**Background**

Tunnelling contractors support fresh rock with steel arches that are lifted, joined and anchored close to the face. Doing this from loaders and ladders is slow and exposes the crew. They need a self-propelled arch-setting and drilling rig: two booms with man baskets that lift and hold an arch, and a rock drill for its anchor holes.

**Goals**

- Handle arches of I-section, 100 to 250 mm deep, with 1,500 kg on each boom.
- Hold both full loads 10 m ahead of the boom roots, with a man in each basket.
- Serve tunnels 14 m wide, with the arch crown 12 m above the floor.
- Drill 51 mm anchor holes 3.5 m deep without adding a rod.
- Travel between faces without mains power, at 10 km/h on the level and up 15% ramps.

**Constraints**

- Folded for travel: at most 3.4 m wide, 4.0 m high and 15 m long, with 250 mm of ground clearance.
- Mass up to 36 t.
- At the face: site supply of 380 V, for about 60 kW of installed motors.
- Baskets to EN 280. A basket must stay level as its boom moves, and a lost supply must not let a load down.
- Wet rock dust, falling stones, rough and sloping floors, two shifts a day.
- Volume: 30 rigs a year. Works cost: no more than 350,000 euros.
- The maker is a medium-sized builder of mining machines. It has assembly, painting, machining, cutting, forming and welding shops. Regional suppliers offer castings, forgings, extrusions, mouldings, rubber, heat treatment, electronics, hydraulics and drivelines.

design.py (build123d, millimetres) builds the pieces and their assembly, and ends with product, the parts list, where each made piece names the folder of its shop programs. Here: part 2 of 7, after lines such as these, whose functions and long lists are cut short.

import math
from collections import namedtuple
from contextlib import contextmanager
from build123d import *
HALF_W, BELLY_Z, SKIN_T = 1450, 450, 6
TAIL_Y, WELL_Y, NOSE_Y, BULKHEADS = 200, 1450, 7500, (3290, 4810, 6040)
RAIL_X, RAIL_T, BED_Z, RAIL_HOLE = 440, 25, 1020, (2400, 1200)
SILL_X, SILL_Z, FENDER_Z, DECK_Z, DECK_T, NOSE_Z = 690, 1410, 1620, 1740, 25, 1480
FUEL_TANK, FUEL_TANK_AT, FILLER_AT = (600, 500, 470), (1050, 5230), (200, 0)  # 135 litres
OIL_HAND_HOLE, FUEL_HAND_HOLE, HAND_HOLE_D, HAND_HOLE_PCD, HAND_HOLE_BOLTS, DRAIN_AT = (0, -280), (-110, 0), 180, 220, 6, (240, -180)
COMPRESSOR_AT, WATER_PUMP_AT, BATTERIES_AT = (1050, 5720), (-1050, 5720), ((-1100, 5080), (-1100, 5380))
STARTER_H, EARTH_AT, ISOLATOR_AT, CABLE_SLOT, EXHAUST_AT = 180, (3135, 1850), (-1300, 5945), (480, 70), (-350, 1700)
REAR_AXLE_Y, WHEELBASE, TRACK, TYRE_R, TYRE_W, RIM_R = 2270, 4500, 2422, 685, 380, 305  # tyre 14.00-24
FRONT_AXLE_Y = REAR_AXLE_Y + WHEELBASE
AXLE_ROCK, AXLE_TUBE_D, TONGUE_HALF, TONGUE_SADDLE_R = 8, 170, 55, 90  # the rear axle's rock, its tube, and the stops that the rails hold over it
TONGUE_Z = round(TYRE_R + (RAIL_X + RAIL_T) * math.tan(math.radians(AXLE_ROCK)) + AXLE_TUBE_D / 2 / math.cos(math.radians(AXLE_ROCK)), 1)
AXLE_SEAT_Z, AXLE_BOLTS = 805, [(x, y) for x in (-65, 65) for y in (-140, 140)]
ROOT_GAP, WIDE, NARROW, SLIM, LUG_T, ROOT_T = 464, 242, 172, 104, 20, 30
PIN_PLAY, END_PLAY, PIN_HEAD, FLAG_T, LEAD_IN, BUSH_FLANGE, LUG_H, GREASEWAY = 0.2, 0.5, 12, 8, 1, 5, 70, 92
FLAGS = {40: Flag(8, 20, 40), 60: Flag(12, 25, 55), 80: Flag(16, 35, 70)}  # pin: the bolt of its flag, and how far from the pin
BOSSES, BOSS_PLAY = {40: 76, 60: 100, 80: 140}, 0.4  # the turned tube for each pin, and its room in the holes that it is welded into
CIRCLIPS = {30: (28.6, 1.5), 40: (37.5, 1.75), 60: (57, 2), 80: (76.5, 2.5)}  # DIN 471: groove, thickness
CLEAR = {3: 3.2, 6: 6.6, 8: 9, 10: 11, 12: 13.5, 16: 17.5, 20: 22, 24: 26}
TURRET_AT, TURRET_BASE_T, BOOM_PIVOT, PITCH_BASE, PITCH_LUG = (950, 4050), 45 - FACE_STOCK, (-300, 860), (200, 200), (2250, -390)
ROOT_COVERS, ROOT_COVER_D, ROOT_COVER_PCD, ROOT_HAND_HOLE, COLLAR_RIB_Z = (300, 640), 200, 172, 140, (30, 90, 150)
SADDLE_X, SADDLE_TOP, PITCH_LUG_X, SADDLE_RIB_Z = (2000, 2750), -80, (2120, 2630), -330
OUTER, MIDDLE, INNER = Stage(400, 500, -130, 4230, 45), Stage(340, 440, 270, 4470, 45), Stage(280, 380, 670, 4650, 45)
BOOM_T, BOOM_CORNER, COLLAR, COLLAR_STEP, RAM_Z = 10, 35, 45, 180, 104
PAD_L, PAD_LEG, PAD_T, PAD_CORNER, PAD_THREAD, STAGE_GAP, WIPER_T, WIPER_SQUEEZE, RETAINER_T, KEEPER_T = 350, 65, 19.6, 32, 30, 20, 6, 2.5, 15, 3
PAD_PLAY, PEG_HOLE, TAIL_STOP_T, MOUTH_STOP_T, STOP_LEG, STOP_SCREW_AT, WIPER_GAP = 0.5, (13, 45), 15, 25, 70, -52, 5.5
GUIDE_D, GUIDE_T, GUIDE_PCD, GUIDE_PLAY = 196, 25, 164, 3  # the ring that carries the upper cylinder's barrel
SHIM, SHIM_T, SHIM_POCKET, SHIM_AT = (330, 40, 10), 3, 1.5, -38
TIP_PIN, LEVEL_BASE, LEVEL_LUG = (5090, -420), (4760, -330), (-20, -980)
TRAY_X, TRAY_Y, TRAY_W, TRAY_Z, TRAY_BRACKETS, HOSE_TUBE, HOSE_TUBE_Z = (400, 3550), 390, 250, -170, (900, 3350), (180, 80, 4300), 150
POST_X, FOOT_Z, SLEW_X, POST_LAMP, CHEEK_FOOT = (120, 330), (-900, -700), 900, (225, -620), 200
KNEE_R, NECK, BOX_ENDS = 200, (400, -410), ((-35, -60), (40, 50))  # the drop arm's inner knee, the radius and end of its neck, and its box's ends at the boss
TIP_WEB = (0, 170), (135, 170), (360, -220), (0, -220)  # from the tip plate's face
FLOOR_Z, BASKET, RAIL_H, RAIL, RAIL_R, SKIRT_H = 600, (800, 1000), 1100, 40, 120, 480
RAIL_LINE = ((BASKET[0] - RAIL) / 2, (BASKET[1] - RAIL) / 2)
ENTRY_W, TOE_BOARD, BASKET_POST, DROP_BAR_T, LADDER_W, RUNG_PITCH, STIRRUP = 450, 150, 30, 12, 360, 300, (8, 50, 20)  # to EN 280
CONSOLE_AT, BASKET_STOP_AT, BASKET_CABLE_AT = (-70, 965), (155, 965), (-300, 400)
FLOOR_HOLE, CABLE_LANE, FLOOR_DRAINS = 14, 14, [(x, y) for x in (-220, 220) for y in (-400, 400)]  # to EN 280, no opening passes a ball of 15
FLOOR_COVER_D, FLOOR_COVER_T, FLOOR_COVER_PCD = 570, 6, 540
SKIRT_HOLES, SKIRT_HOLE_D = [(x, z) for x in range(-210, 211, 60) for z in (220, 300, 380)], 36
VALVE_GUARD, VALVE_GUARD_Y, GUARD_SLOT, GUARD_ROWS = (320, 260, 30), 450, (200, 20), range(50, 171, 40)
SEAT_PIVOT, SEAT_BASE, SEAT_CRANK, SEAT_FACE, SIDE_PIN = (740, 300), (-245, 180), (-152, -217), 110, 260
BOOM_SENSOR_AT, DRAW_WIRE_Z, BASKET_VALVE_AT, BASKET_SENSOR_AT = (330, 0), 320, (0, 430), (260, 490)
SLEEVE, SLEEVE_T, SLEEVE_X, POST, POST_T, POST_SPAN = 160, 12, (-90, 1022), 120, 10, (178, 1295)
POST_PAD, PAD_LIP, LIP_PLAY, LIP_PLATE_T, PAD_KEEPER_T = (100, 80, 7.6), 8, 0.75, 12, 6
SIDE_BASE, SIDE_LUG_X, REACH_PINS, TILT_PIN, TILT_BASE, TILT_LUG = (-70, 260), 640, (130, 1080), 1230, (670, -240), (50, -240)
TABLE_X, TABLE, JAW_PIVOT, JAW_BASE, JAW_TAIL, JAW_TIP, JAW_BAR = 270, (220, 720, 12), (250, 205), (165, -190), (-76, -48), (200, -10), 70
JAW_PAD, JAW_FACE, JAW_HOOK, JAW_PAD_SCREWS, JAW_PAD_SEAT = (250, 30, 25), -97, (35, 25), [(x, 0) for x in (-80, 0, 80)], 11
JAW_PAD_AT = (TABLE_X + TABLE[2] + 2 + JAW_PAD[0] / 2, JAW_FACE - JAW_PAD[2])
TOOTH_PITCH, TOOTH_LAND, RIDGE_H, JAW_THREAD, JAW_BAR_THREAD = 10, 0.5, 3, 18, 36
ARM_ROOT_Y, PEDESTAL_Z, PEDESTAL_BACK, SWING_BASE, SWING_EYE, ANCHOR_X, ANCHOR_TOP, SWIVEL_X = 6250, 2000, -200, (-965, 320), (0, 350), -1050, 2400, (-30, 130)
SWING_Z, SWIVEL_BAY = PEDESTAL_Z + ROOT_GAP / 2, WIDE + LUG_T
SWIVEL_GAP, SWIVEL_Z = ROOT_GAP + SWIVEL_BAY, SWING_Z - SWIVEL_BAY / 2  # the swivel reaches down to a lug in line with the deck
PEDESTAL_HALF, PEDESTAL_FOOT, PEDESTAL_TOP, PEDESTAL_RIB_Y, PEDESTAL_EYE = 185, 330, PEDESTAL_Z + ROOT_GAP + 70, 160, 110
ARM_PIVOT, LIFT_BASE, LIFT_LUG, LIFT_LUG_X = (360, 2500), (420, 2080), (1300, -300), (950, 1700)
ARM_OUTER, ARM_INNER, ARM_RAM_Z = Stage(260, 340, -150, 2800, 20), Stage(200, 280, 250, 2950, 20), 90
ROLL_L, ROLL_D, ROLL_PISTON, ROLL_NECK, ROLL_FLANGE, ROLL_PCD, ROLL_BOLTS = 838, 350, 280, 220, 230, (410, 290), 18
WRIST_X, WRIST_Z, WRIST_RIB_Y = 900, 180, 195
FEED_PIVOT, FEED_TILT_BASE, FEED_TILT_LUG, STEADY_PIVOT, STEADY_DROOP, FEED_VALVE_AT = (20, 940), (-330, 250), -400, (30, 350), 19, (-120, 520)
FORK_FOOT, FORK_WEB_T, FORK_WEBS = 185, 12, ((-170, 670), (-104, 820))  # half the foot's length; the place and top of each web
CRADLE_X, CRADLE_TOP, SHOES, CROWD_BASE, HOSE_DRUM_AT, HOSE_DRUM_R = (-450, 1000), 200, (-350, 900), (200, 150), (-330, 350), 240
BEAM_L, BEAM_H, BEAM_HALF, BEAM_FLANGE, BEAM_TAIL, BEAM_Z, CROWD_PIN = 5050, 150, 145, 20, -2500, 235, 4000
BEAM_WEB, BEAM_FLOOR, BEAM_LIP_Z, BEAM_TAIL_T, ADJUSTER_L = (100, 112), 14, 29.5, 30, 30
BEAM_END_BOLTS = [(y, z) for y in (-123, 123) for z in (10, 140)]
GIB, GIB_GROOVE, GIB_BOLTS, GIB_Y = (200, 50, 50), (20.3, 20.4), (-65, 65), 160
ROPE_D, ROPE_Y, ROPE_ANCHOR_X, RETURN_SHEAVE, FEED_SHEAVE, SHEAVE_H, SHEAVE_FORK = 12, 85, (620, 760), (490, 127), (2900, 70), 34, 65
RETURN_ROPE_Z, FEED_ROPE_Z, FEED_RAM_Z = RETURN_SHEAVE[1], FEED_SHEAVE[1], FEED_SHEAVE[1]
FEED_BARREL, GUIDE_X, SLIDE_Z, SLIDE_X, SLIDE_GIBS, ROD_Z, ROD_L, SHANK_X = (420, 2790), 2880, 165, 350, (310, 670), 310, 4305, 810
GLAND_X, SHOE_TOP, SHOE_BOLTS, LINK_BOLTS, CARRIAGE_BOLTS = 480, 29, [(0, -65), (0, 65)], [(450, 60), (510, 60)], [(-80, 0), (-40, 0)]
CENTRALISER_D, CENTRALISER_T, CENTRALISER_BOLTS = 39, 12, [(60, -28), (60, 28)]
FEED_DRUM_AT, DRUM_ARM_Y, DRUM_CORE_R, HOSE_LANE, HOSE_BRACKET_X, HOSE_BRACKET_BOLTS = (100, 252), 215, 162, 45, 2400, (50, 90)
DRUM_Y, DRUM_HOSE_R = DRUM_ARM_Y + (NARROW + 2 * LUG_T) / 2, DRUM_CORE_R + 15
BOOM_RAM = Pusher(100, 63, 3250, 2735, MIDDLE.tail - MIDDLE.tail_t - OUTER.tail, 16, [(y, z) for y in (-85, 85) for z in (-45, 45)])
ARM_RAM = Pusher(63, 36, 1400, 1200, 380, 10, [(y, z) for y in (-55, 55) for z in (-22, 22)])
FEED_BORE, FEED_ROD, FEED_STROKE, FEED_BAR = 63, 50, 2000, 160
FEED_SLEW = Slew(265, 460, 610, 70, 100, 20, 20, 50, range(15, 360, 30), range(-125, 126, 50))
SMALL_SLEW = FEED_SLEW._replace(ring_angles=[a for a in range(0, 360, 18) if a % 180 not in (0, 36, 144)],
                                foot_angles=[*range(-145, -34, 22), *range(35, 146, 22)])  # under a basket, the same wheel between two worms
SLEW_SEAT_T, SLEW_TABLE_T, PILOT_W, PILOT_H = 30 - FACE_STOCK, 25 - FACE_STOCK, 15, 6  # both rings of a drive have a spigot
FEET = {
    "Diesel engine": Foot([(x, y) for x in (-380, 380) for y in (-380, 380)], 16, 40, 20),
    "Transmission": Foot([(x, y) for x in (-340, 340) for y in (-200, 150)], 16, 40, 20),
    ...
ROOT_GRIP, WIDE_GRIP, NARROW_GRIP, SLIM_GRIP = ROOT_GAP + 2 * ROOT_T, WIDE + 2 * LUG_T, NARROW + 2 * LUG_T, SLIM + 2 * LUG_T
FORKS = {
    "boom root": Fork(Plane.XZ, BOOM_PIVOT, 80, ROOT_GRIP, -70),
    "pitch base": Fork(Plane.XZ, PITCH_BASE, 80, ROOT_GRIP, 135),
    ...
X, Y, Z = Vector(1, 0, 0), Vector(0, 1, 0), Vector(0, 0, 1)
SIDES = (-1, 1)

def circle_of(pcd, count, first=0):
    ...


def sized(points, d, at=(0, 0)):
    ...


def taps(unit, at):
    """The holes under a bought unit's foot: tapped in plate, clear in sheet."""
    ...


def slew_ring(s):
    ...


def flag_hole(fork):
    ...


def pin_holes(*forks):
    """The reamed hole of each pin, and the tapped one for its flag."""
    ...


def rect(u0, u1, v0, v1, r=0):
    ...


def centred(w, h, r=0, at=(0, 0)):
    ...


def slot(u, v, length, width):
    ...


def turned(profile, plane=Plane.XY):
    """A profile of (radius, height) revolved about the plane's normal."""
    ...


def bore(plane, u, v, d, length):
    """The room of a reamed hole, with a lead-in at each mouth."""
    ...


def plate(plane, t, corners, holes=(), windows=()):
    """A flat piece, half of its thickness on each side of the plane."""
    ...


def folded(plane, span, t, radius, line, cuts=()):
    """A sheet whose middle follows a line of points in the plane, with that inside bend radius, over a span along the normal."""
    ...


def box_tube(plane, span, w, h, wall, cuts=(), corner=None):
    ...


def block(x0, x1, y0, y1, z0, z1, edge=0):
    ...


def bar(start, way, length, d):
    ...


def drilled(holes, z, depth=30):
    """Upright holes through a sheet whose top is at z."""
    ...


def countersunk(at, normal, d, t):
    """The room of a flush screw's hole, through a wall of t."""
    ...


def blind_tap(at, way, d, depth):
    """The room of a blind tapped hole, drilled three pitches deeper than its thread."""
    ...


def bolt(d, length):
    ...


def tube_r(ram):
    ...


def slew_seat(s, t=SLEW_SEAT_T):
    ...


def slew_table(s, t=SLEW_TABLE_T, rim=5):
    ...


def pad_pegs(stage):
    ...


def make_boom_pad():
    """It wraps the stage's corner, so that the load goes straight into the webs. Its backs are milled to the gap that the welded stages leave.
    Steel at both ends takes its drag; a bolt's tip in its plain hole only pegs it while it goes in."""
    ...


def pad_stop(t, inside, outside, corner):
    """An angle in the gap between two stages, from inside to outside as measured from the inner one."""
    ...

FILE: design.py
def make_tail_stop():
    """It is welded round the stage's corner, ahead of a tail pad."""
    return pad_stop(TAIL_STOP_T, 0, STAGE_GAP - 4, PAD_CORNER)


def stop_screws():
    """Where the two screws meet a mouth stop, and the way out through the wall."""
    return [(way * STAGE_GAP + along * STOP_SCREW_AT, way) for way, along in ((Z, Y), (Y, Z))]


def make_mouth_stop():
    """It is screwed into the corner behind a mouth pad once the next stage is in. The heads lie flush, to pass the wiper of the stage before."""
    with BuildPart() as part:
        add(pad_stop(MOUTH_STOP_T, 3, STAGE_GAP, BOOM_CORNER - BOOM_T + 3))
        add([bar((-MOUTH_STOP_T / 2, 0, 0), X, MOUTH_STOP_T, 12), *(bar(at, -way, STAGE_GAP, 12) for at, way in stop_screws())], mode=Mode.SUBTRACT)
    return part.part


def pad_places(stage, x):
    """The two upper corners."""
    return [Pos(x, s * stage.w / 2, stage.h / 2) * Rot(45 - 45 * s, 0, 0) for s in SIDES]


def stop_screw_heads(stage, inner):
    """On the outside of a stage's upper half."""
    stops = pad_places(inner, stage.mouth - PAD_L - PAD_PLAY - MOUTH_STOP_T / 2)
    return [Plane(stop * Plane(at + way * BOOM_T, X, way).location) for stop in stops for at, way in stop_screws()]


def stop_holes(stage, inner):
    return [countersunk(head.origin, head.z_dir, 12, BOOM_T) for head in stop_screw_heads(stage, inner)]


def shim_seats():
    """The floors of the two pockets in a mouth pad."""
    return [Plane(way * (PAD_T - SHIM_T) + along * SHIM_AT, X, way) for way, along in ((Z, Y), (Y, Z))]


def make_mouth_pad():
    """A shim lies in a pocket of each back; thicker ones take up play and wear, upright and sideways each by itself. Its outer end is tapped for a puller."""
    length, width, r = SHIM
    with BuildPart() as part:
        add(make_boom_pad())
        add(blind_tap((PAD_L / 2, 0, 0), -X, 12, PAD_THREAD), mode=Mode.SUBTRACT)
        for seat in shim_seats():
            split(bisect_by=seat.offset(SHIM_POCKET), keep=Keep.BOTTOM)
            with BuildSketch(seat):
                RectangleRounded(length + 0.4, width + 0.4, r)
            extrude(amount=SHIM_POCKET, mode=Mode.SUBTRACT)
    return part.part


def make_pad_shim():
    return plate(Plane.XY, SHIM_T, centred(*SHIM))


def stage_half(stage, cuts=()):
    y, z = (stage.w - BOOM_T) / 2, (stage.h - BOOM_T) / 2
    return folded(Plane.YZ, (stage.tail, stage.mouth), BOOM_T, BOOM_CORNER - BOOM_T, [(y, 0), (y, z), (-y, z), (-y, 0)], cuts)


def root_boss_hole():
    return bar((0, -ROOT_GAP / 2, 0), Y, ROOT_GAP, BOSSES[80] + BOSS_PLAY)


def section(stage, more=0):
    return centred(stage.w + 2 * more, stage.h + 2 * more, BOOM_CORNER + more)


def retainer_bolts(stage, levels=SIDES):
    y, z = stage.w / 2, stage.h / 2
    return [(s * u, level * v) for s in SIDES for level in levels for u, v in ((y + COLLAR / 2, z - 45), (y - 45, z + COLLAR / 2))]


def collar(stage):
    return plate(Plane.YZ, 20, section(stage, COLLAR), sized(retainer_bolts(stage), 12), [section(stage, 0.2)])


def upper_half(outside, inside):
    """The outline of half a ring between two rounded rectangles."""
    (y, z, r), (v, w, q) = outside[2], inside[2]
    return [(y + r, 0), (y, z, r), (-y, z, r), (-y - r, 0), (-v - q, 0), (-v, w, -q), (v, w, -q), (v + q, 0)]


def wiper_bolts(stage):
    y, z = stage.w / 2 - 6, stage.h / 2 - 6
    return [(s * u, v) for s in SIDES for u, v in ((y, z / 3), (y / 2, z))]


def retainer(stage, inner):
    holes = sized(retainer_bolts(stage, [1]), CLEAR[12]) + sized(wiper_bolts(stage), 6)
    return plate(Plane.YZ, RETAINER_T, upper_half(section(stage, COLLAR), section(inner, 3)), holes)


def wiper(stage, inner, t=WIPER_T, gap=-WIPER_SQUEEZE):
    return plate(Plane.YZ, t, upper_half(section(stage, 6), section(inner, gap)), sized(wiper_bolts(stage), CLEAR[6]))


def wiper_keeper(stage, inner):
    return wiper(stage, inner, KEEPER_T, 10)


def stage_tail(stage, holes):
    """The plate that closes a moving stage, and carries its cylinder and its four tail pads."""
    return plate(Plane.YZ, stage.tail_t, centred(stage.w + 2 * (STAGE_GAP - 4), stage.h + 2 * (STAGE_GAP - 4), BOOM_CORNER - 13), holes + sized(pad_pegs(stage), 12))


def make_outer_boom_half():
    hand_holes = [bar((x, -OUTER.w, 0), Y, 2 * OUTER.w, ROOT_HAND_HOLE) for x in ROOT_COVERS]
    return stage_half(OUTER, [root_boss_hole(), *hand_holes, *stop_holes(OUTER, MIDDLE), *drilled(taps("Boom sensor", BOOM_SENSOR_AT), OUTER.h / 2)])  # in the lower half these holes drain


def make_middle_boom_half():
    return stage_half(MIDDLE, stop_holes(MIDDLE, INNER))


def make_inner_boom_half():
    return stage_half(INNER)


def make_outer_collar():
    return collar(OUTER)


def make_middle_collar():
    return collar(MIDDLE)


def make_outer_retainer():
    return retainer(OUTER, MIDDLE)


def make_middle_retainer():
    return retainer(MIDDLE, INNER)


def make_arm_retainer():
    return retainer(ARM_OUTER, ARM_INNER)


def make_outer_wiper():
    return wiper(OUTER, MIDDLE)


def make_middle_wiper():
    return wiper(MIDDLE, INNER)


def make_arm_wiper():
    return wiper(ARM_OUTER, ARM_INNER)


def make_outer_wiper_keeper():
    return wiper_keeper(OUTER, MIDDLE)


def make_middle_wiper_keeper():
    return wiper_keeper(MIDDLE, INNER)


def make_arm_wiper_keeper():
    return wiper_keeper(ARM_OUTER, ARM_INNER)


def ram_seat(ram, z):
    return [(0, z, 2 * tube_r(ram) + 3), *sized(ram.holes, ram.bolt, (0, z))]


def make_outer_tail_plate():
    return plate(Plane.YZ, OUTER.tail_t, section(OUTER), [(0, RAM_Z, CLEAR[24]), (110, -150, 64)])


def make_middle_tail_plate():
    return stage_tail(MIDDLE, [*ram_seat(BOOM_RAM, RAM_Z), (0, -RAM_Z, CLEAR[24])])


def barrel_passage(z, play, bolt_hole):
    return [(0, z, 2 * tube_r(BOOM_RAM) + play), *sized(circle_of(GUIDE_PCD, 4, 45), bolt_hole, (0, z))]


def make_inner_tail_plate():
    return stage_tail(INNER, ram_seat(BOOM_RAM, -RAM_Z) + barrel_passage(RAM_Z, 18, 10))


def make_barrel_guide():
    """The upper barrel's free end lies in it as the inner stage runs out, clear of the steel."""
    return plate(Plane.YZ, GUIDE_T, [(0, 0, GUIDE_D / 2)], barrel_passage(0, GUIDE_PLAY, CLEAR[10]))


def make_barrel_guide_keeper():
    return plate(Plane.YZ, KEEPER_T, [(0, 0, GUIDE_D / 2)], barrel_passage(0, 18, CLEAR[10]))


def make_root_doubler():
    holes = [hole for x in ROOT_COVERS for hole in ((x, 0, ROOT_HAND_HOLE), *sized(circle_of(ROOT_COVER_PCD, 2), 8, (x, 0)))]
    return plate(Plane.XZ, 12, [(-110, -290), (450, -290), (650, -190), (820, -190), (820, 190), (-110, 190)], [(0, 0, BOSSES[80] + BOSS_PLAY), *holes])


def make_root_cover():
    return plate(Plane.XY, 3, [(0, 0, ROOT_COVER_D / 2)], sized(circle_of(ROOT_COVER_PCD, 2, 90), CLEAR[8]))


def make_collar_rib():
    return plate(Plane.XY, 10, centred(COLLAR_STEP - 20, COLLAR - 5))


def make_pitch_saddle():
    """It is welded to both webs, and takes the cylinder's thrust into them."""
    y, z = (OUTER.w + BOOM_T) / 2, (OUTER.h + BOOM_T) / 2
    return folded(Plane.YZ, SADDLE_X, BOOM_T, BOOM_CORNER, [(-y, SADDLE_TOP), (-y, -z), (y, -z), (y, SADDLE_TOP)])


def make_saddle_rib():
    """One stands at each end of the lugs, and carries their couple across to the webs."""
    y, z, r, top = OUTER.w / 2 + BOOM_T, OUTER.h / 2 + BOOM_T, BOOM_CORNER + BOOM_T, SADDLE_TOP - 15
    half = [(y + 45 - 70, SADDLE_RIB_Z + 70, 70), (y + 15, top), (y, top), (y - r, r - z, -r)]
    return plate(Plane.YZ, ROOT_T, half + [(-c[0], *c[1:]) for c in half[::-1]])


def make_pitch_lug():
    (rear, front), top = PITCH_LUG_X, -OUTER.h / 2 - BOOM_T
    return plate(Plane.XZ, ROOT_T, [(rear, top), (rear, SADDLE_RIB_Z), (*PITCH_LUG, 95), (front, SADDLE_RIB_Z), (front, top)], pin_holes("pitch lug"))


def make_wire_anchor():
    foot_z = INNER.h / 2 + COLLAR
    return plate(Plane.YZ, 8, [(-35, foot_z), (35, foot_z), (0, DRAW_WIRE_Z, 18)], [(0, DRAW_WIRE_Z, 9)])


def make_tip_plate():
    return plate(Plane.YZ, 20, section(INNER, COLLAR), [(0, 60, 110)])


def make_tip_cheek():
    x = INNER.mouth + 20
    corners = [(x, 190), (x, -235), (*LEVEL_BASE, 80), (*TIP_PIN, 85), (x + 100, 110, 80)]
    return plate(Plane.XZ, LUG_T, corners, [*pin_holes("level base", "tip"), (x + 130, -90, 130)])


def make_tip_web():
    """It ties the two cheeks, so that they take the twist of a slewed head as one."""
    x = INNER.mouth + 20
    return folded(Plane.XZ, (-WIDE / 2, WIDE / 2), 8, 20, [(x + u, z) for u, z in TIP_WEB])


def make_hose_tray():
    y = TRAY_W / 2 - 1.5
    return folded(Plane.YZ, TRAY_X, 3, 4, [(-y, 150), (-y, 1.5), (y, 1.5), (y, 150)])


def make_tray_bracket():
    y, out = OUTER.w / 2, TRAY_Y + TRAY_W / 2
    return plate(Plane.YZ, 8, [(y, TRAY_Z - 45), (out, TRAY_Z - 30), (out, TRAY_Z), (y + 55, TRAY_Z), (y + 30, -20), (y, -20)])


def make_hose_tube():
    w, h, length = HOSE_TUBE
    return box_tube(Plane.YZ, (INNER.mouth + 120 - length, INNER.mouth + 120), w, h, 4)


def tube_bracket(stage, play):
    y, out, top = stage.w / 2 + COLLAR, TRAY_Y + HOSE_TUBE[0] / 2, HOSE_TUBE_Z - HOSE_TUBE[1] / 2 - play
    return plate(Plane.YZ, 12, [(y, top - 160), (out, top - 40), (out, top), (y, top)])


def make_tube_bracket():
    return tube_bracket(INNER, 0)


def make_middle_tube_rest():
    return tube_bracket(MIDDLE, 2)


def make_boom_sensor():
    with BuildPart() as part:
        add(foot("Boom sensor", 45))
        add(block(-100, 100, -45, 45, 0, 110, 8))
        add(bar((0, -55, 95), Y, 110, 160))
    return part.part


# Drop arm, basket and gripper seat

def make_drop_arm_side():
    (rear, front), (low, top) = POST_X, FOOT_Z
    corners = [(0, 0, 85), (rear - NECK[0], NECK[1], -NECK[0]), (rear, -760), (*LEVEL_LUG, 70), (front, low), (SLEW_X + 180, low), (SLEW_X + 180, top), (front + KNEE_R, top + KNEE_R, -KNEE_R), (front - 150, -150, 150)]
    return plate(Plane.XZ, LUG_T, corners, [(0, 0, BOSSES[60] + BOSS_PLAY), *pin_holes("level lug"), (*POST_LAMP, 10)])


def make_drop_arm_back():
    """With the front, it closes the arm into a box from the boss to the foot's end, which takes the load's twist when the head is slewed."""
    x, z, end = POST_X[0] + 18, FOOT_Z[0] + 18, SLEW_X + 162
    return folded(Plane.XZ, (-NARROW / 2, NARROW / 2), 8, 20, [BOX_ENDS[0], (x, -255), (x, z), (end, z), (end, FOOT_Z[1])])


def make_drop_arm_front():
    x, z = POST_X[1] - 18, FOOT_Z[1] - 18
    return folded(Plane.XZ, (-NARROW / 2, NARROW / 2), 8, 20, [BOX_ENDS[1], (x, -130), (x, z), (SLEW_X - 300, z)])


def make_slew_seat():
    return slew_seat(SMALL_SLEW)


def make_slew_table():
    return slew_table(SMALL_SLEW)


def make_platform_cheek():
    corners = [(-CHEEK_FOOT, SLEW_TABLE_T), (CHEEK_FOOT, SLEW_TABLE_T), (620, -420, -600), (*SEAT_PIVOT, 85), (420, SEAT_PIVOT[1] + 85), (370, FLOOR_Z), (-370, FLOOR_Z), (*SEAT_BASE, 80)]
    holes = [*pin_holes("seat pivot", "seat base"), (300, 260, 110), *taps("Basket valve", BASKET_VALVE_AT), *taps("Inclinometer", BASKET_SENSOR_AT)]
    return plate(Plane.XZ, LUG_T, corners, holes, [slot(40, 180, 220, 110)])


def make_basket_floor():
    x, y = BASKET_CABLE_AT
    holes = sized([*FLOOR_DRAINS, *((x, y + s * CABLE_LANE) for s in SIDES)], FLOOR_HOLE) + sized(slew_ring(SMALL_SLEW), 44) + sized(circle_of(FLOOR_COVER_PCD, 4), 6)
    return plate(Plane.XY, 8, centred(*BASKET, RAIL_R + RAIL / 2), holes)


def make_floor_cover():
    """It shuts the holes through which a socket reaches the slewing drive's bolts."""
    with BuildPart() as part:
        Cylinder(FLOOR_COVER_D / 2, FLOOR_COVER_T)
        add([countersunk((x, y, FLOOR_COVER_T / 2), Z, 6, FLOOR_COVER_T) for x, y in circle_of(FLOOR_COVER_PCD, 4)], mode=Mode.SUBTRACT)
    return part.part


def make_floor_grommet():
    r = FLOOR_HOLE / 2
    return turned([(4, -6), (r + 1.5, -6), (r + 1.5, -4), (r, -4), (r, 4), (r + 1.5, 4), (r + 1.5, 6), (4, 6)])


def skirt(cuts):
    x, y = RAIL_LINE
    return folded(Plane.XY, (0, SKIRT_H), 4, RAIL_R - 2, [(x, 0), (x, y), (-x, y), (-x, 0)], cuts)


def make_basket_skirt():
    return skirt([bar(xz(hole, RAIL_LINE[1] - 5), Y, 10, SKIRT_HOLE_D) for hole in SKIRT_HOLES])


def make_entry_skirt():
    return skirt([block(-ENTRY_W / 2, ENTRY_W / 2, 0, BASKET[1], TOE_BOARD, RAIL_H)])


def make_valve_guard():
    """A slotted apron under the basket's floor keeps stones off the valve bank; its emergency levers are reached from the sides."""
    width, height, lip = VALVE_GUARD
    slots = [plate(Plane.XZ, 10, slot(0, -z, *GUARD_SLOT)) for z in GUARD_ROWS]
    return folded(Plane.XY, (-height, 0), 4, 6, [(width / 2, -lip), (width / 2, 0), (-width / 2, 0), (-width / 2, -lip)], slots)


def rail(*corners):
    with BuildPart() as part:
        with BuildLine():
            FilletPolyline((RAIL_LINE[0], 0), RAIL_LINE, *corners, radius=RAIL_R)
        with BuildSketch(Plane((RAIL_LINE[0], 0, 0), X, Y)):
            RectangleRounded(RAIL, RAIL, 6)
            RectangleRounded(RAIL - 6, RAIL - 6, 3, mode=Mode.SUBTRACT)
        sweep()
    return part.part


def make_basket_rail():
    x, y = RAIL_LINE
    return rail((-x, y), (-x, 0))


def make_knee_rail():
    return rail((ENTRY_W / 2, RAIL_LINE[1]))


def make_drop_bar():
    """It slides on the two posts of the entry, and falls shut."""
    posts = [(s * (ENTRY_W + BASKET_POST) / 2, 0) for s in SIDES]
    return plate(Plane.XY, DROP_BAR_T, centred(ENTRY_W + 2 * BASKET_POST + 30, BASKET_POST + 30, 12), [], [centred(BASKET_POST + 2, BASKET_POST + 2, 6, at) for at in posts])


def make_ladder_stirrup():
    t, width, r = STIRRUP
    x, z = (LADDER_W + t) / 2, -2 * RUNG_PITCH
    return folded(Plane.XZ, (-width / 2, width / 2), t, r, [(-x, 0), (-x, z), (x, z), (x, 0)])


def make_ladder_rung():
    return plate(Plane.XY, 12, centred(LADDER_W, 40))


def make_harness_eye():
    return plate(Plane.YZ, 12, [(-50, 0), (50, 0), (0, 45, 34)], [(0, 45, 36)])


def make_console_plate():
    return plate(Plane.XZ, 6, rect(-ENTRY_W / 2, ENTRY_W / 2, RAIL_H - RAIL - 180, RAIL_H - RAIL), taps("Basket console", CONSOLE_AT) + taps("Stop button", BASKET_STOP_AT))


def make_basket_post():
    return box_tube(Plane.XY, (0, RAIL_H - SKIRT_H - 2 * RAIL), BASKET_POST, BASKET_POST, 3)


def make_seat_side():
    return plate(Plane.XZ, LUG_T, [(SEAT_FACE, 110), (0, 0, 85), (*SEAT_CRANK, 65), (SEAT_FACE, -120)], [(0, 0, BOSSES[60] + BOSS_PLAY), *pin_holes("seat crank")])


def make_seat_face():
    return plate(Plane.YZ, 20, rect(-125, 320, -125, 125, 10))


def make_seat_fork():
    return plate(Plane.XY, LUG_T, [(SEAT_FACE + 20, -110), (SIDE_PIN, 0, 75), (*FORKS["side base"].at, 48), (SEAT_FACE + 20, 310)], pin_holes("side pin", "side base"))


def make_cylinder_lug():
    return plate(Plane.XZ, LUG_T, [(-110, 0), (110, 0), (0, LUG_H, 44)], pin_holes("lug"))


# Gripper

def guide_bolts():
    return [(s * 96, z * 45) for s in SIDES for z in SIDES]


def tail_bolts():
    return [(y * 36, z * 36) for y in SIDES for z in SIDES]


def notched_square(size, r, step):
    """A square with round corners; the middle of each side steps out or in, for the lip of a wear pad."""
    half, notch = size / 2, POST_PAD[1] / 2 + 0.2
    side = [(half, -notch, 0), (half + step, -notch, 0), (half + step, notch, 0), (half, notch, 0), (half - r, half - r, r)]
    return [(*tuple(Vector(u, v).rotate(Axis.Z, turn))[:2], radius) for turn in range(0, 360, 90) for u, v, radius in side]


def guide_plate(t, window, holes=()):
    return plate(Plane.YZ, t, centred(220, 200, 25), holes, [window])


def make_gripper_sleeve():
    holes = [bar((0, 0, -SLEEVE), Z, 2 * SLEEVE, BOSSES[60] + BOSS_PLAY), bore(Plane.XY, REACH_PINS[0], 0, 30, SLEEVE), bar((REACH_PINS[0], 0, 0), -Y, SLEEVE, 34)]
    return box_tube(Plane.YZ, SLEEVE_X, SLEEVE, SLEEVE, SLEEVE_T, holes, 1.5 * SLEEVE_T)


def make_sleeve_flange():
    return guide_plate(12, centred(SLEEVE + 0.4, SLEEVE + 0.4, 1.5 * SLEEVE_T))


def make_guide_frame():
    return guide_plate(LIP_PLATE_T, notched_square(SLEEVE - 2 * SLEEVE_T, SLEEVE_T / 2, PAD_LIP + 1), sized(guide_bolts(), 10))


def make_post_pad():
    """It lies between post and sleeve, with play for the scatter of both tubes. Steel backs its whole face; the lip only holds it lengthwise."""
    length, width, t = POST_PAD
    lip = LIP_PLATE_T - LIP_PLAY
    return plate(Plane.XZ, width, [(-length, 0), (lip, 0), (lip, t + PAD_LIP), (0, t + PAD_LIP), (0, t), (-length, t)])


def make_guide_keeper():
    return guide_plate(PAD_KEEPER_T, centred(POST + 6, POST + 6, 1.5 * POST_T), sized(guide_bolts(), CLEAR[10]))


def make_slider_keeper():
    return plate(Plane.YZ, PAD_KEEPER_T, centred(POST + 8, POST + 8, 1.5 * POST_T), [(0, 0, 70), *sized(tail_bolts(), CLEAR[10])])


def make_gripper_post():
    return box_tube(Plane.YZ, POST_SPAN, POST, POST, POST_T, [bar((TILT_PIN, -POST, 0), Y, 2 * POST, BOSSES[40] + BOSS_PLAY), bore(Plane.XY, REACH_PINS[1], 0, 30, POST)], 1.5 * POST_T)


def make_post_tail():
    return plate(Plane.YZ, LIP_PLATE_T, notched_square(POST, 1.5 * POST_T, -PAD_LIP - 1), [(0, 0, 70), *sized(tail_bolts(), 10)])


def make_tilt_bracket():
    return plate(Plane.XZ, 12, [(POST_SPAN[1], 55), (1045, 55), (1025, -132, -20), (860, -112), (*TILT_BASE, 44), (1050, -265), (POST_SPAN[1], -70)],
                 [*pin_holes("tilt base"), (TILT_PIN, 0, BOSSES[40] + BOSS_PLAY)])


def make_gripper_cheek():
    notch, end = WIDE / 2 + LUG_T, TABLE[1] / 2 - 15
    corners = [(0, 0, 60), (*TILT_LUG, 55), (TABLE_X, -end), (TABLE_X, -notch), (100, -notch), (100, notch), (TABLE_X, notch), (TABLE_X, end), (TILT_LUG[0], -TILT_LUG[1], 55)]
    return plate(Plane.XZ, LUG_T, corners, pin_holes("tilt pin", "tilt lug"))


def make_gripper_table():
    return plate(Plane.YZ, TABLE[2], centred(*TABLE[:2], 20))


def make_fixed_jaw():
    """Its hook stands over the pad's end, and keeps a section up to 250 deep from leaving the jaws."""
    edge, (x, seat), end = TABLE[0] / 2 + 2, JAW_PAD_AT, JAW_PAD_AT[0] + JAW_PAD[0] / 2 + 0.5
    tip, lip = end + JAW_HOOK[0], JAW_FACE + JAW_HOOK[1]
    corners = [(100, -200), (*JAW_BASE, 55), (tip - 30, -140, 30), (tip, JAW_FACE), (end + 12, lip), (end, lip), (end, seat), (TABLE_X + 10, seat + 10, -10),
               (TABLE_X, edge), (*JAW_PIVOT, 42), (215, 130), (100, 105)]
    with BuildPart() as part:
        add(plate(Plane.XY, LUG_T, corners, pin_holes("jaw pivot", "jaw base")))
        add([blind_tap((x + u, seat, 0), -Y, 8, JAW_THREAD) for u, _ in JAW_PAD_SCREWS], mode=Mode.SUBTRACT)
    return part.part


def tooth_gaps(length):
    return [TOOTH_PITCH * k - length / 2 for k in range(length // TOOTH_PITCH + 1)]


def make_jaw_pad():
    """Vee grooves both ways leave pyramid teeth, which bite into the arch."""
    (length, width, t), deep = JAW_PAD, (TOOTH_PITCH - TOOTH_LAND) / 2
    with BuildPart() as part:
        Box(length, width, t, align=(Align.CENTER, Align.CENTER, Align.MIN))
        for plane, size in ((Plane.XZ, length), (Plane.YZ, width)):
            with BuildSketch(plane):
                with Locations([(u, t) for u in tooth_gaps(size)]):
                    Polygon((0, -deep), (deep, 0), (-deep, 0), align=None)
            extrude(amount=length, both=True, mode=Mode.SUBTRACT)
        with Locations([(x, y, t) for x, y in JAW_PAD_SCREWS]):
            CounterBoreHole(CLEAR[8] / 2, 7.5, t - JAW_PAD_SEAT)
    return part.part


def make_moving_jaw():
    corners = [(*JAW_TAIL, 38), (40, -45), (98, 5), (*JAW_TIP, JAW_BAR / 2 - 5), (110, 45, 35), (0, 0, 58), (*flag_hole("jaw tail")[:2], 15)]
    return plate(Plane.XY, LUG_T, corners, [(0, 0, BOSSES[40] + BOSS_PLAY), (*JAW_TIP, CLEAR[20]), *pin_holes("jaw tail")])


def jaw_bar_profile():
    tip, root, land = JAW_BAR / 2, JAW_BAR / 2 - RIDGE_H, TOOTH_LAND / 2
    ridge = [(root, -land - RIDGE_H), (tip, -land), (tip, land), (root, land + RIDGE_H)]
    return [(root, -NARROW / 2), *((r, at + z) for at in tooth_gaps(NARROW - 12) for r, z in ridge), (root, NARROW / 2)]


def make_jaw_bar():
    """The moving jaw's nose. Its ridges stand proud of the plates, and keep the arch from sliding along the jaws."""
    with BuildPart() as part:
        add(turned([(0, -NARROW / 2), *jaw_bar_profile(), (0, NARROW / 2)]))
        add([blind_tap((0, 0, s * NARROW / 2), Z * -s, 20, JAW_BAR_THREAD) for s in SIDES], mode=Mode.SUBTRACT)
    return part.part


# Drill arm

def make_pedestal_back():
    """It widens to the deck under the swing cylinders, for the arm's weight and thrust when it is swung aside."""
    half = [(PEDESTAL_FOOT, DECK_Z), (PEDESTAL_FOOT, DECK_Z + 30), (PEDESTAL_HALF, PEDESTAL_Z + 50), (PEDESTAL_HALF, PEDESTAL_TOP)]
    return plate(Plane.YZ, 25, half + [(-y, z) for y, z in half[::-1]])


def make_pedestal_lug():
    return plate(Plane.XY, ROOT_T, [(PEDESTAL_BACK, 5 - PEDESTAL_HALF), (0, 0, PEDESTAL_EYE), (PEDESTAL_BACK, PEDESTAL_HALF - 5)], pin_holes("pedestal"))


def make_pedestal_gusset():
    """It stands under the lower lug, which carries the arm's weight."""
    top, nose = SWIVEL_Z - SWIVEL_GAP / 2 - ROOT_T, -FLAGS[80].reach - FLAGS[80].bolt
    return plate(Plane.XZ, 20, [(PEDESTAL_BACK, NOSE_Z), (PEDESTAL_BACK + 40, NOSE_Z), (nose, top - 30), (nose, top), (PEDESTAL_BACK, top)])


def make_pedestal_rib():
    x = PEDESTAL_BACK - 25
    return plate(Plane.XZ, 20, [(ANCHOR_X, DECK_Z), (x, DECK_Z), (x, PEDESTAL_TOP), (ANCHOR_X, ANCHOR_TOP - 50)], [], [slot((x + ANCHOR_X) / 2, 2020, 460, 260)])


def make_pedestal_anchor():
    return plate(Plane.YZ, 25, rect(-RAIL_X - RAIL_T, RAIL_X + RAIL_T, DECK_Z, ANCHOR_TOP))


def make_anchor_rib():
    """It stands behind each swing cylinder, and ends over a cross member."""
    x, rear = ANCHOR_X - 25, BULKHEADS[1] - 10 - ARM_ROOT_Y
    return plate(Plane.XZ, 25, [(rear, DECK_Z), (x, DECK_Z), (x, ANCHOR_TOP), (x - 60, ANCHOR_TOP), (rear, DECK_Z + 60)])


def make_anchor_lug():
    y = SWING_BASE[1]
    return plate(Plane.XY, LUG_T, [(ANCHOR_X, y - 100), (*SWING_BASE, 70), (ANCHOR_X, y + 100)], pin_holes("swing base"))


def make_swivel_diaphragm():
    (rear, front), y = SWIVEL_X, ROOT_GAP / 2
    return plate(Plane.XY, ROOT_T, [(rear, -y), (front, -y), (front, y), (rear, y), (0, 0, 120)], [(0, 0, BOSSES[80] + BOSS_PLAY)])


def swivel_web(inner):
    """The webs and the diaphragms make a closed box from cheek to cheek."""
    z = (WIDE + LUG_T - ROOT_T) / 2
    return plate(Plane.YZ, 20, rect(inner, ROOT_GAP / 2, -z, z))


def make_swivel_front_web():
    return swivel_web(-ROOT_GAP / 2)


def make_swivel_rear_web():
    return swivel_web(BOSSES[80] / 2)


def make_swivel_lug():
    return plate(Plane.XY, LUG_T, [*((x, ROOT_GRIP / 2) for x in SWIVEL_X), (*SWING_EYE, 70)], pin_holes("swing eye"))


def make_swivel_cheek():
    low, top = SWIVEL_Z - SWIVEL_BAY - ROOT_T, PEDESTAL_Z + ROOT_GAP - 15
    corners = [(SWIVEL_X[0], low), (170, low), (*LIFT_BASE, 100), (*ARM_PIVOT, 100), (170, top), (SWIVEL_X[0], top)]
    return plate(Plane.XZ, ROOT_T, corners, pin_holes("lift base", "arm root"))


def make_arm_outer_half():
    return stage_half(ARM_OUTER, [root_boss_hole(), *stop_holes(ARM_OUTER, ARM_INNER), *drilled([(150, 0, 54)], ARM_OUTER.h / 2)])


def make_arm_doubler():
    z = ARM_OUTER.h / 2 - BOOM_CORNER - 10
    return plate(Plane.XZ, 15, [(-135, -z), (250, -z), (480, 0, 40), (250, z), (-135, z)], [(0, 0, BOSSES[80] + BOSS_PLAY)])


def make_arm_inner_half():
    return stage_half(ARM_INNER)


def make_arm_collar():
    return collar(ARM_OUTER)


def make_arm_outer_tail():
    return plate(Plane.YZ, ARM_OUTER.tail_t, section(ARM_OUTER), [(0, ARM_RAM_Z, CLEAR[24])])


def make_arm_inner_tail():
    return stage_tail(ARM_INNER, ram_seat(ARM_RAM, ARM_RAM_Z))


def make_lift_lug():
    """It is lapped on the arm's web and welded all round, and runs out at the neutral axis: the cylinder's thrust bends no skin."""
    (rear, front), x, flat = LIFT_LUG_X, LIFT_LUG[0], ARM_OUTER.h / 2 - BOOM_CORNER - 15
    return plate(Plane.XZ, ROOT_T, [(rear + 40, 0, 40), (*LIFT_LUG, 95), (front - 40, 0, 40), (x + 150, flat - 40, 40), (x - 120, flat - 40, 40)], pin_holes("lift lug"))


def make_arm_tip_flange():
    return plate(Plane.YZ, 40, [(0, 0, ROLL_FLANGE + 10)], sized(circle_of(ROLL_PCD[0], ROLL_BOLTS), 20))

def make_roll_actuator_shaft():
    neck, piston = ROLL_NECK / 2, ROLL_PISTON / 2
    with BuildPart() as part:
        add(turned([(0, 0), (ROLL_FLANGE, 0), (ROLL_FLANGE, 30), (neck, 30), (neck, 80), (piston, 80), (piston, ROLL_L - 80), (0, ROLL_L - 80)], Plane.YZ))
        add([bar((0, y, z), X, 30, CLEAR[20]) for y, z in circle_of(ROLL_PCD[0], ROLL_BOLTS)], mode=Mode.SUBTRACT)
    return part.part


def make_roll_actuator_housing():
    r, neck, piston = ROLL_D / 2, ROLL_NECK / 2 + 0.1, ROLL_PISTON / 2 + 0.1
    with BuildPart() as part:
        add(turned([(neck, 34), (r, 34), (r, ROLL_L), (0, ROLL_L), (0, ROLL_L - 79.9), (piston, ROLL_L - 79.9), (piston, 79.9), (neck, 79.9)], Plane.YZ))
        add(block(300, 440, -40, 40, -r - 45, -r + 12, 3))  # counterbalance valve
        add([bar((ROLL_L, y, z), -X, 38, 20) for y, z in circle_of(ROLL_PCD[1], ROLL_BOLTS)], mode=Mode.SUBTRACT)
    return part.part


def make_wrist_plate():
    """It widens under the seat, to the bolts of the slewing drive."""
    half = [(WRIST_RIB_Y + 20, -WRIST_Z), (FEED_SLEW.foot_pcd / 2, WRIST_Z)]
    return plate(Plane.YZ, 30, half + [(-y, z) for y, z in half[::-1]], sized(circle_of(ROLL_PCD[1], ROLL_BOLTS), CLEAR[20]))


def wrist_rib(length):
    return plate(Plane.XZ, 20, [(0, -WRIST_Z), (30, -WRIST_Z), (length, WRIST_Z - 30), (length, WRIST_Z), (0, WRIST_Z)])


def make_wrist_rib():
    return wrist_rib(300)


def make_wrist_rear_rib():
    return wrist_rib(200)


def make_wrist_seat():
    return slew_seat(FEED_SLEW)


def make_feed_table():
    return slew_table(FEED_SLEW)


def make_feed_fork():
    corners = [(-FORK_FOOT, SLEW_TABLE_T), (FORK_FOOT, SLEW_TABLE_T), (FORK_FOOT, 50), (300, 260, -200), (*STEADY_PIVOT, 72), (*FEED_PIVOT, 80), (*FEED_TILT_BASE, 55)]
    return plate(Plane.XZ, LUG_T, corners, [*pin_holes("feed pivot", "steady pivot", "feed tilt base", "steady base"), *sized([h[::-1] for h in FEET["Basket valve"].holes], 10, FEED_VALVE_AT)])


def fork_web(x, top):
    """Two webs and a cap close the fork into a box, which takes the feed's sideways weight and its twist when it is rolled."""
    return plate(Plane.YZ.offset(x), FORK_WEB_T, rect(-NARROW / 2, NARROW / 2, SLEW_TABLE_T, top))


def make_fork_rear_web():
    return fork_web(*FORK_WEBS[0])


def make_fork_front_web():
    return fork_web(*FORK_WEBS[1])


def make_fork_cap():
    (rear, top), (front, _), half = *FORK_WEBS, FORK_WEB_T / 2
    return plate(Plane.XY.offset(top + half), FORK_WEB_T, rect(rear - half, front - half, -NARROW / 2, NARROW / 2))


def make_cradle_side():
    rear, front = CRADLE_X
    corners = [(FEED_TILT_LUG, 0, 48), (0, 0, 85), (front - 30, 0, 30), (front, CRADLE_TOP), (rear, CRADLE_TOP)]
    return plate(Plane.XZ, LUG_T, corners, [(0, 0, BOSSES[60] + BOSS_PLAY), *pin_holes("feed tilt lug", "crowd base")], [slot(x, 60, 230, 60) for x in (330, 750)])


def gib_taps(x):
    return [(x + u, s * GIB_Y, 10) for u in GIB_BOLTS for s in SIDES]


def make_cradle_shoe():
    return plate(Plane.XY, 20, centred(GIB[0], 2 * DRUM_ARM_Y - LUG_T), gib_taps(0))


def make_gib():
    (length, w, h), (deep, wide) = GIB, GIB_GROOVE
    with BuildPart() as part:
        add(block(-length / 2, length / 2, 15 - w, 15, -h / 2, h / 2))
        add(block(-length / 2, length / 2, 15 - w, 15 - w + deep, -wide / 2, wide / 2), mode=Mode.SUBTRACT)
        with Locations([(x, 0) for x in GIB_BOLTS]):
            Hole(CLEAR[10] / 2)
    return part.part


def make_gib_keeper():
    return plate(Plane.XY, KEEPER_T, centred(GIB[0], 28, 4), sized([(x, 0) for x in GIB_BOLTS], CLEAR[10]))


def drum_arm(x, foot_z, at):
    return plate(Plane.XZ, LUG_T, [(x - 95, foot_z), (x + 95, foot_z), (*at, 55)], [(at[0] + u, at[1] + v, d) for u, v, d in pin_holes("drum")])


def make_drum_arm():
    return drum_arm(SHOES[0], CRADLE_TOP - 20, HOSE_DRUM_AT)


def make_drum_post():
    return drum_arm(FEED_DRUM_AT[0], SLIDE_Z - 12, FEED_DRUM_AT)


def make_drum_carriage():
    return plate(Plane.XY, 12, rect(0, GIB[0], -GIB_Y - 20, DRUM_ARM_Y - LUG_T / 2), gib_taps(GIB[0] / 2))


def make_drum_link():
    """It ties the drum's carriage to the barrel, under the drill's slide."""
    x, z = LINK_BOLTS[-1]
    return plate(Plane.XZ, 8, [(40, SLIDE_Z), (130, z - 16), (x, z, 16), (210, z + 46, -30), (180, SLIDE_Z)], sized(LINK_BOLTS, CLEAR[8]))


def make_hose_bracket():
    y, z = BEAM_WEB[1] + 3, FEED_DRUM_AT[1] - DRUM_HOSE_R
    holes = [bar((-5, DRUM_Y + k * HOSE_LANE, z), X, 10, 33) for k in (-1, 0, 1)] + [bar((x, y - 5, z), Y, 10, CLEAR[8]) for x in HOSE_BRACKET_BOLTS]
    return folded(Plane.XY, (z - 25, z + 25), 6, 8, [(HOSE_BRACKET_BOLTS[-1] + 20, y), (0, y), (0, DRUM_Y + HOSE_LANE + 30)], holes)


def make_hose_drum_hub():
    return plate(Plane.XY, NARROW + LUG_T - 1, [(0, 0, 35)], [(0, 0, 40)])


def make_hose_drum_disc():
    return plate(Plane.XY, 5, [(0, 0, HOSE_DRUM_R)], [(0, 0, 70.4), *sized(circle_of(200, 3), 22)])


def make_hose_drum_core():
    return plate(Plane.XY, 160, [(0, 0, 162)], [(0, 0, 314)])


def make_feed_beam():
    """The lips inside the webs keep the cylinder's shoe on the floor."""
    (inside, web), top = BEAM_WEB, BEAM_H - BEAM_FLANGE
    half = [(BEAM_HALF, 0), (BEAM_HALF, BEAM_FLANGE), (web, BEAM_FLANGE), (web, top), (BEAM_HALF, top), (BEAM_HALF, BEAM_H), (inside, BEAM_H),
            (inside, BEAM_LIP_Z + 8), (inside - 15, BEAM_LIP_Z + 8), (inside - 15, BEAM_LIP_Z), (inside, BEAM_LIP_Z), (inside, BEAM_FLOOR)]
    with BuildPart() as part:
        with BuildSketch(Plane.YZ):
            Polygon(*half, *[(-y, z) for y, z in half[::-1]], align=None)
        extrude(amount=BEAM_L)
        tap_hole = [(0, 0), (5, 0), (5, 28), (4.25, 28), (4.25, 34), (0, 36.55)]
        add([turned(tap_hole, Plane((x, y, z), z_dir=way)) for x, way in ((0, X), (BEAM_L, -X)) for y, z in BEAM_END_BOLTS], mode=Mode.SUBTRACT)
        add(drilled(sized(crowd_bolts(), 12, (CROWD_PIN, 0)), BEAM_FLANGE), mode=Mode.SUBTRACT)
        add([bar((HOSE_BRACKET_X + x, inside, FEED_DRUM_AT[1] - DRUM_HOSE_R), Y, web - inside, 8) for x in HOSE_BRACKET_BOLTS], mode=Mode.SUBTRACT)
    return part.part


def crowd_bolts():
    return [(x * 100, y * 129) for x in SIDES for y in SIDES]


def make_crowd_plate():
    return plate(Plane.XY, 15, centred(250, 300, 15), sized(crowd_bolts(), CLEAR[12]))


def make_beam_tail_plate():
    return plate(Plane.YZ, BEAM_TAIL_T, rect(-BEAM_HALF, BEAM_HALF, -12, BEAM_H + 35, 10), [(0, FEED_RAM_Z, CLEAR[24]), (0, 135, 36), (ROPE_Y, FEED_ROPE_Z, 20), *sized(BEAM_END_BOLTS, CLEAR[10])])


def guide_holes():
    """The bit passes the plate; the rod runs in the two halves of a centraliser."""
    return [(0, ROD_Z, 58), *((s * y, ROD_Z + z, 12) for y, z in CENTRALISER_BOLTS for s in SIDES)]


def make_centraliser_half():
    return plate(Plane.XY, CENTRALISER_T, [(0.5, -52), (69, -37, 15), (69, 37, 15), (0.5, 52)], [(0, 0, CENTRALISER_D), *sized(CENTRALISER_BOLTS, CLEAR[12])])


def make_front_guide():
    corners = [(-BEAM_HALF, -40), (BEAM_HALF, -40), (BEAM_HALF, 200), (0, ROD_Z + 30, 95), (-BEAM_HALF, 200)]
    return plate(Plane.YZ, 20, corners, [*guide_holes(), (ROPE_Y, RETURN_ROPE_Z, 20), *sized(BEAM_END_BOLTS, CLEAR[10])])


def make_guide_nose():
    return plate(Plane.XY, 90, [(0, 0, 51)], [(0, 0, 58)])


def make_stinger():
    return plate(Plane.XZ, 20, [(0, -40), (70, -40), (170, 200), (100, ROD_Z - 70), (0, ROD_Z - 70)])


def make_feed_barrel():
    (rear, front), (stud_x, stud_z), pin_x, z = FEED_BARREL, RETURN_SHEAVE, FEED_SHEAVE[0], FEED_RAM_Z
    (groove, clip), seat, top = CIRCLIPS[30], stud_z - SHEAVE_H / 2, SHEAVE_H + END_PLAY
    stud = [(0, 0), (14.98, 0), (14.98, top), (groove / 2, top), (groove / 2, top + clip + 0.15), (14.98, top + clip + 0.15), (14.98, top + 5), (14, top + 6), (0, top + 6)]
    with BuildPart() as part:
        add(bar((rear, 0, z), X, front - rear, FEED_BORE + 12))
        add([block(rear, rear + 120, -40, 40, SHOE_TOP, seat), turned(stud, Plane((stud_x, 0, seat)))])  # gland
        add(plate(Plane.XY.offset(SHOE_TOP + 4), 8, centred(60, 156, 8, (GLAND_X, 0)), sized(SHOE_BOLTS, CLEAR[8], (GLAND_X, 0))))
        add([block(front - 30, pin_x + 35, -40, 40, z - SHEAVE_FORK / 2, z + SHEAVE_FORK / 2), block(GUIDE_X - 100, GUIDE_X - 20, -22, 22, z, SLIDE_Z)])  # fork
        add([block(front, pin_x + 35, -40, 40, z - (SHEAVE_H + 1) / 2, z + (SHEAVE_H + 1) / 2), bore(Plane.XY.offset(z), pin_x, 0, 30, SHEAVE_FORK)], mode=Mode.SUBTRACT)
        add([bar((rear, 0, z), X, 150, FEED_ROD + 0.1), bar((rear + 150, 0, z), X, FEED_STROKE + 60, FEED_BORE)], mode=Mode.SUBTRACT)
        add([bar((x, -40, v), Y, 14, 8) for x, v in LINK_BOLTS] + drilled(sized(CARRIAGE_BOLTS, 16, (GUIDE_X, 0)), SLIDE_Z, 36), mode=Mode.SUBTRACT)
    return part.part


def make_feed_rod():
    piston = FEED_BARREL[0] + 150 + FEED_STROKE
    with BuildPart() as part:
        add(bar((0, 0, FEED_RAM_Z), X, piston, FEED_ROD))
        add(bar((piston, 0, FEED_RAM_Z), X, 60, FEED_BORE - 0.1))
        add(bar((0, 0, FEED_RAM_Z), X, 50, 24), mode=Mode.SUBTRACT)
    return part.part


def make_gland_shoe():
    """It braces the cylinder's middle against buckling."""
    return plate(Plane.XY, 15, centred(100, 2 * BEAM_WEB[0] - 0.6, 10), sized(SHOE_BOLTS, 8))


def make_rope_sheave():
    half = [(ROPE_Y - ROPE_D / 2, 3), (ROPE_Y - 2, 6.5), (ROPE_Y + 10, 9), (ROPE_Y + 10, 12), (28, 12), (28, SHEAVE_H / 2), (15, SHEAVE_H / 2)]
    return turned(half + [(r, -z) for r, z in half[::-1]])


def make_rope_adjuster():
    with BuildPart() as part:
        add([bar((0, 0, -ADJUSTER_L), Z, ADJUSTER_L + 40, 20), bolt(20, 20), Pos(0, 0, 40) * bolt(20, 20)])
    return part.part


def make_rope_anchor():
    rear, front = ROPE_ANCHOR_X
    return plate(Plane.XZ, 12, rect(rear, front, FEED_ROPE_Z - 20, SLIDE_Z), [(rear + 20, RETURN_ROPE_Z, 13), (front - 20, FEED_ROPE_Z, 13)])


def make_guide_carriage():
    return plate(Plane.XY, 15, centred(GIB[0], 2 * GIB_Y + 40, 10), gib_taps(0) + sized(CARRIAGE_BOLTS, CLEAR[16]))


def make_middle_guide():
    return plate(Plane.YZ, 20, [(-90, SLIDE_Z + 15), (90, SLIDE_Z + 15), (0, ROD_Z + 10, 85)], guide_holes())


def make_drill_slide():
    holes = [hole for x in SLIDE_GIBS for hole in gib_taps(x)] + taps("Rock drill", (SLIDE_X, 0))
    return plate(Plane.XY, 15, rect(GIB[0], GUIDE_X - GIB[0] / 2 - FEED_STROKE, -GIB_Y - 20, GIB_Y + 20, 10), holes)


def make_rock_drill():
    z, nose = ROD_Z - SLIDE_Z - 15, SHANK_X - SLIDE_X - 30
    with BuildPart() as part:
        add(foot("Rock drill", 20))
        add(block(-240, 200, -95, 95, 0, z + 85, 18))
        add(turned([(0, 200), (85, 200), (85, 300), (55, 340), (55, nose), (0, nose)], Plane((0, 0, z), z_dir=X)))
        add(bar((-320, 0, z + 20), X, 90, 110))  # rotation motor
        add(bar((-150, -125, z), Y, 250, 120))  # accumulators
        add([bar((220, 0, z), X, nose, 45.2), bar((239.9, 0, z), X, 40.2, 60.2)], mode=Mode.SUBTRACT)
    return part.part


def make_shank_adapter():
    x = SLIDE_X + 221
    return turned([(0, x), (22.5, x), (22.5, x + 19), (30, x + 19), (30, x + 59), (22.5, x + 59), (22.5, SHANK_X), (19, SHANK_X), (19, SHANK_X + 60), (0, SHANK_X + 60)], Plane.YZ)


def make_drill_rod():
    return turned([(19, 0), (27, 0), (27, 90), (17.5, 120), (17.5, ROD_L - 60), (16, ROD_L - 60), (16, ROD_L), (4.5, ROD_L), (4.5, 65), (19, 65)], Plane.YZ)


def make_drill_bit():
    return turned([(16, 0), (22, 0), (22, 90), (25.5, 115), (18, 128), (4.5, 130), (4.5, 65), (16, 65)], Plane.YZ)


# Frame

def make_front_rail():
    low, top, rear, front = BELLY_Z + 10, DECK_Z - DECK_T, BULKHEADS[0] - 10, BULKHEADS[2] + 10
    corners = [(rear, low), (FRONT_AXLE_Y - 480, low), (FRONT_AXLE_Y - 220, AXLE_SEAT_Z + 25), (FRONT_AXLE_Y + 220, AXLE_SEAT_Z + 25), (FRONT_AXLE_Y + 400, 600),
               (NOSE_Y, 600), (NOSE_Y, NOSE_Z - 10), (front, NOSE_Z - 10), (front, top), (rear, top)]
    return plate(Plane.YZ, RAIL_T, corners, [], [slot(y, 1150, 500, 240) for y in (4050, 5420)])


def make_rear_rail():
    """The tongue in its arch stops the rocking axle, before the tyre meets the fender."""
    low, top, front, tip = BELLY_Z + 10, SILL_Z - 20, BULKHEADS[0] - 10, TONGUE_Z - 15
    tongue = [(REAR_AXLE_Y - 120, 940, -40), (REAR_AXLE_Y - TONGUE_HALF, tip), (REAR_AXLE_Y + TONGUE_HALF, tip), (REAR_AXLE_Y + 120, 940, -40)]
    corners = [(TAIL_Y, low), (REAR_AXLE_Y - 620, low), (REAR_AXLE_Y - 420, 880, -100), *tongue, (REAR_AXLE_Y + 220, 880, -100), (REAR_AXLE_Y + 450, low), (front, low), (front, top), (TAIL_Y, top)]
    return plate(Plane.YZ, RAIL_T, corners, [(*RAIL_HOLE, 76), (REAR_AXLE_Y, TONGUE_Z - TONGUE_SADDLE_R, 2 * TONGUE_SADDLE_R)])


def make_cross_member():
    return plate(Plane.XZ, 20, rect(-RAIL_X, RAIL_X, BELLY_Z + 10, DECK_Z - DECK_T), [(0, TYRE_R, 240)], [slot(0, 1250, 700, 240)])


def make_outrigger_web():
    return plate(Plane.XZ, 20, rect(RAIL_X + RAIL_T, HALF_W - SKIN_T, BELLY_Z + 10, DECK_Z - DECK_T))


def tank_bolts(size):
    return [(x * (size[0] / 2 - 60), y * (size[1] / 2 + 24)) for x in SIDES for y in SIDES]


def make_belly_plate():
    holes = [*sized(tank_bolts(FUEL_TANK), 10, FUEL_TANK_AT), *taps("Compressor", COMPRESSOR_AT), *taps("Water pump", WATER_PUMP_AT), *(h for at in BATTERIES_AT for h in taps("Battery", at))]
    holes += taps("Battery isolator", ISOLATOR_AT) + sized([DRAIN_AT], 44, FUEL_TANK_AT)
    return plate(Plane.XY, 10, rect(SKIN_T - HALF_W, HALF_W - SKIN_T, BULKHEADS[0] - 10, BULKHEADS[2] + 10), holes, [centred(600, 900, 100, (0, y)) for y in (4050, 5420)])
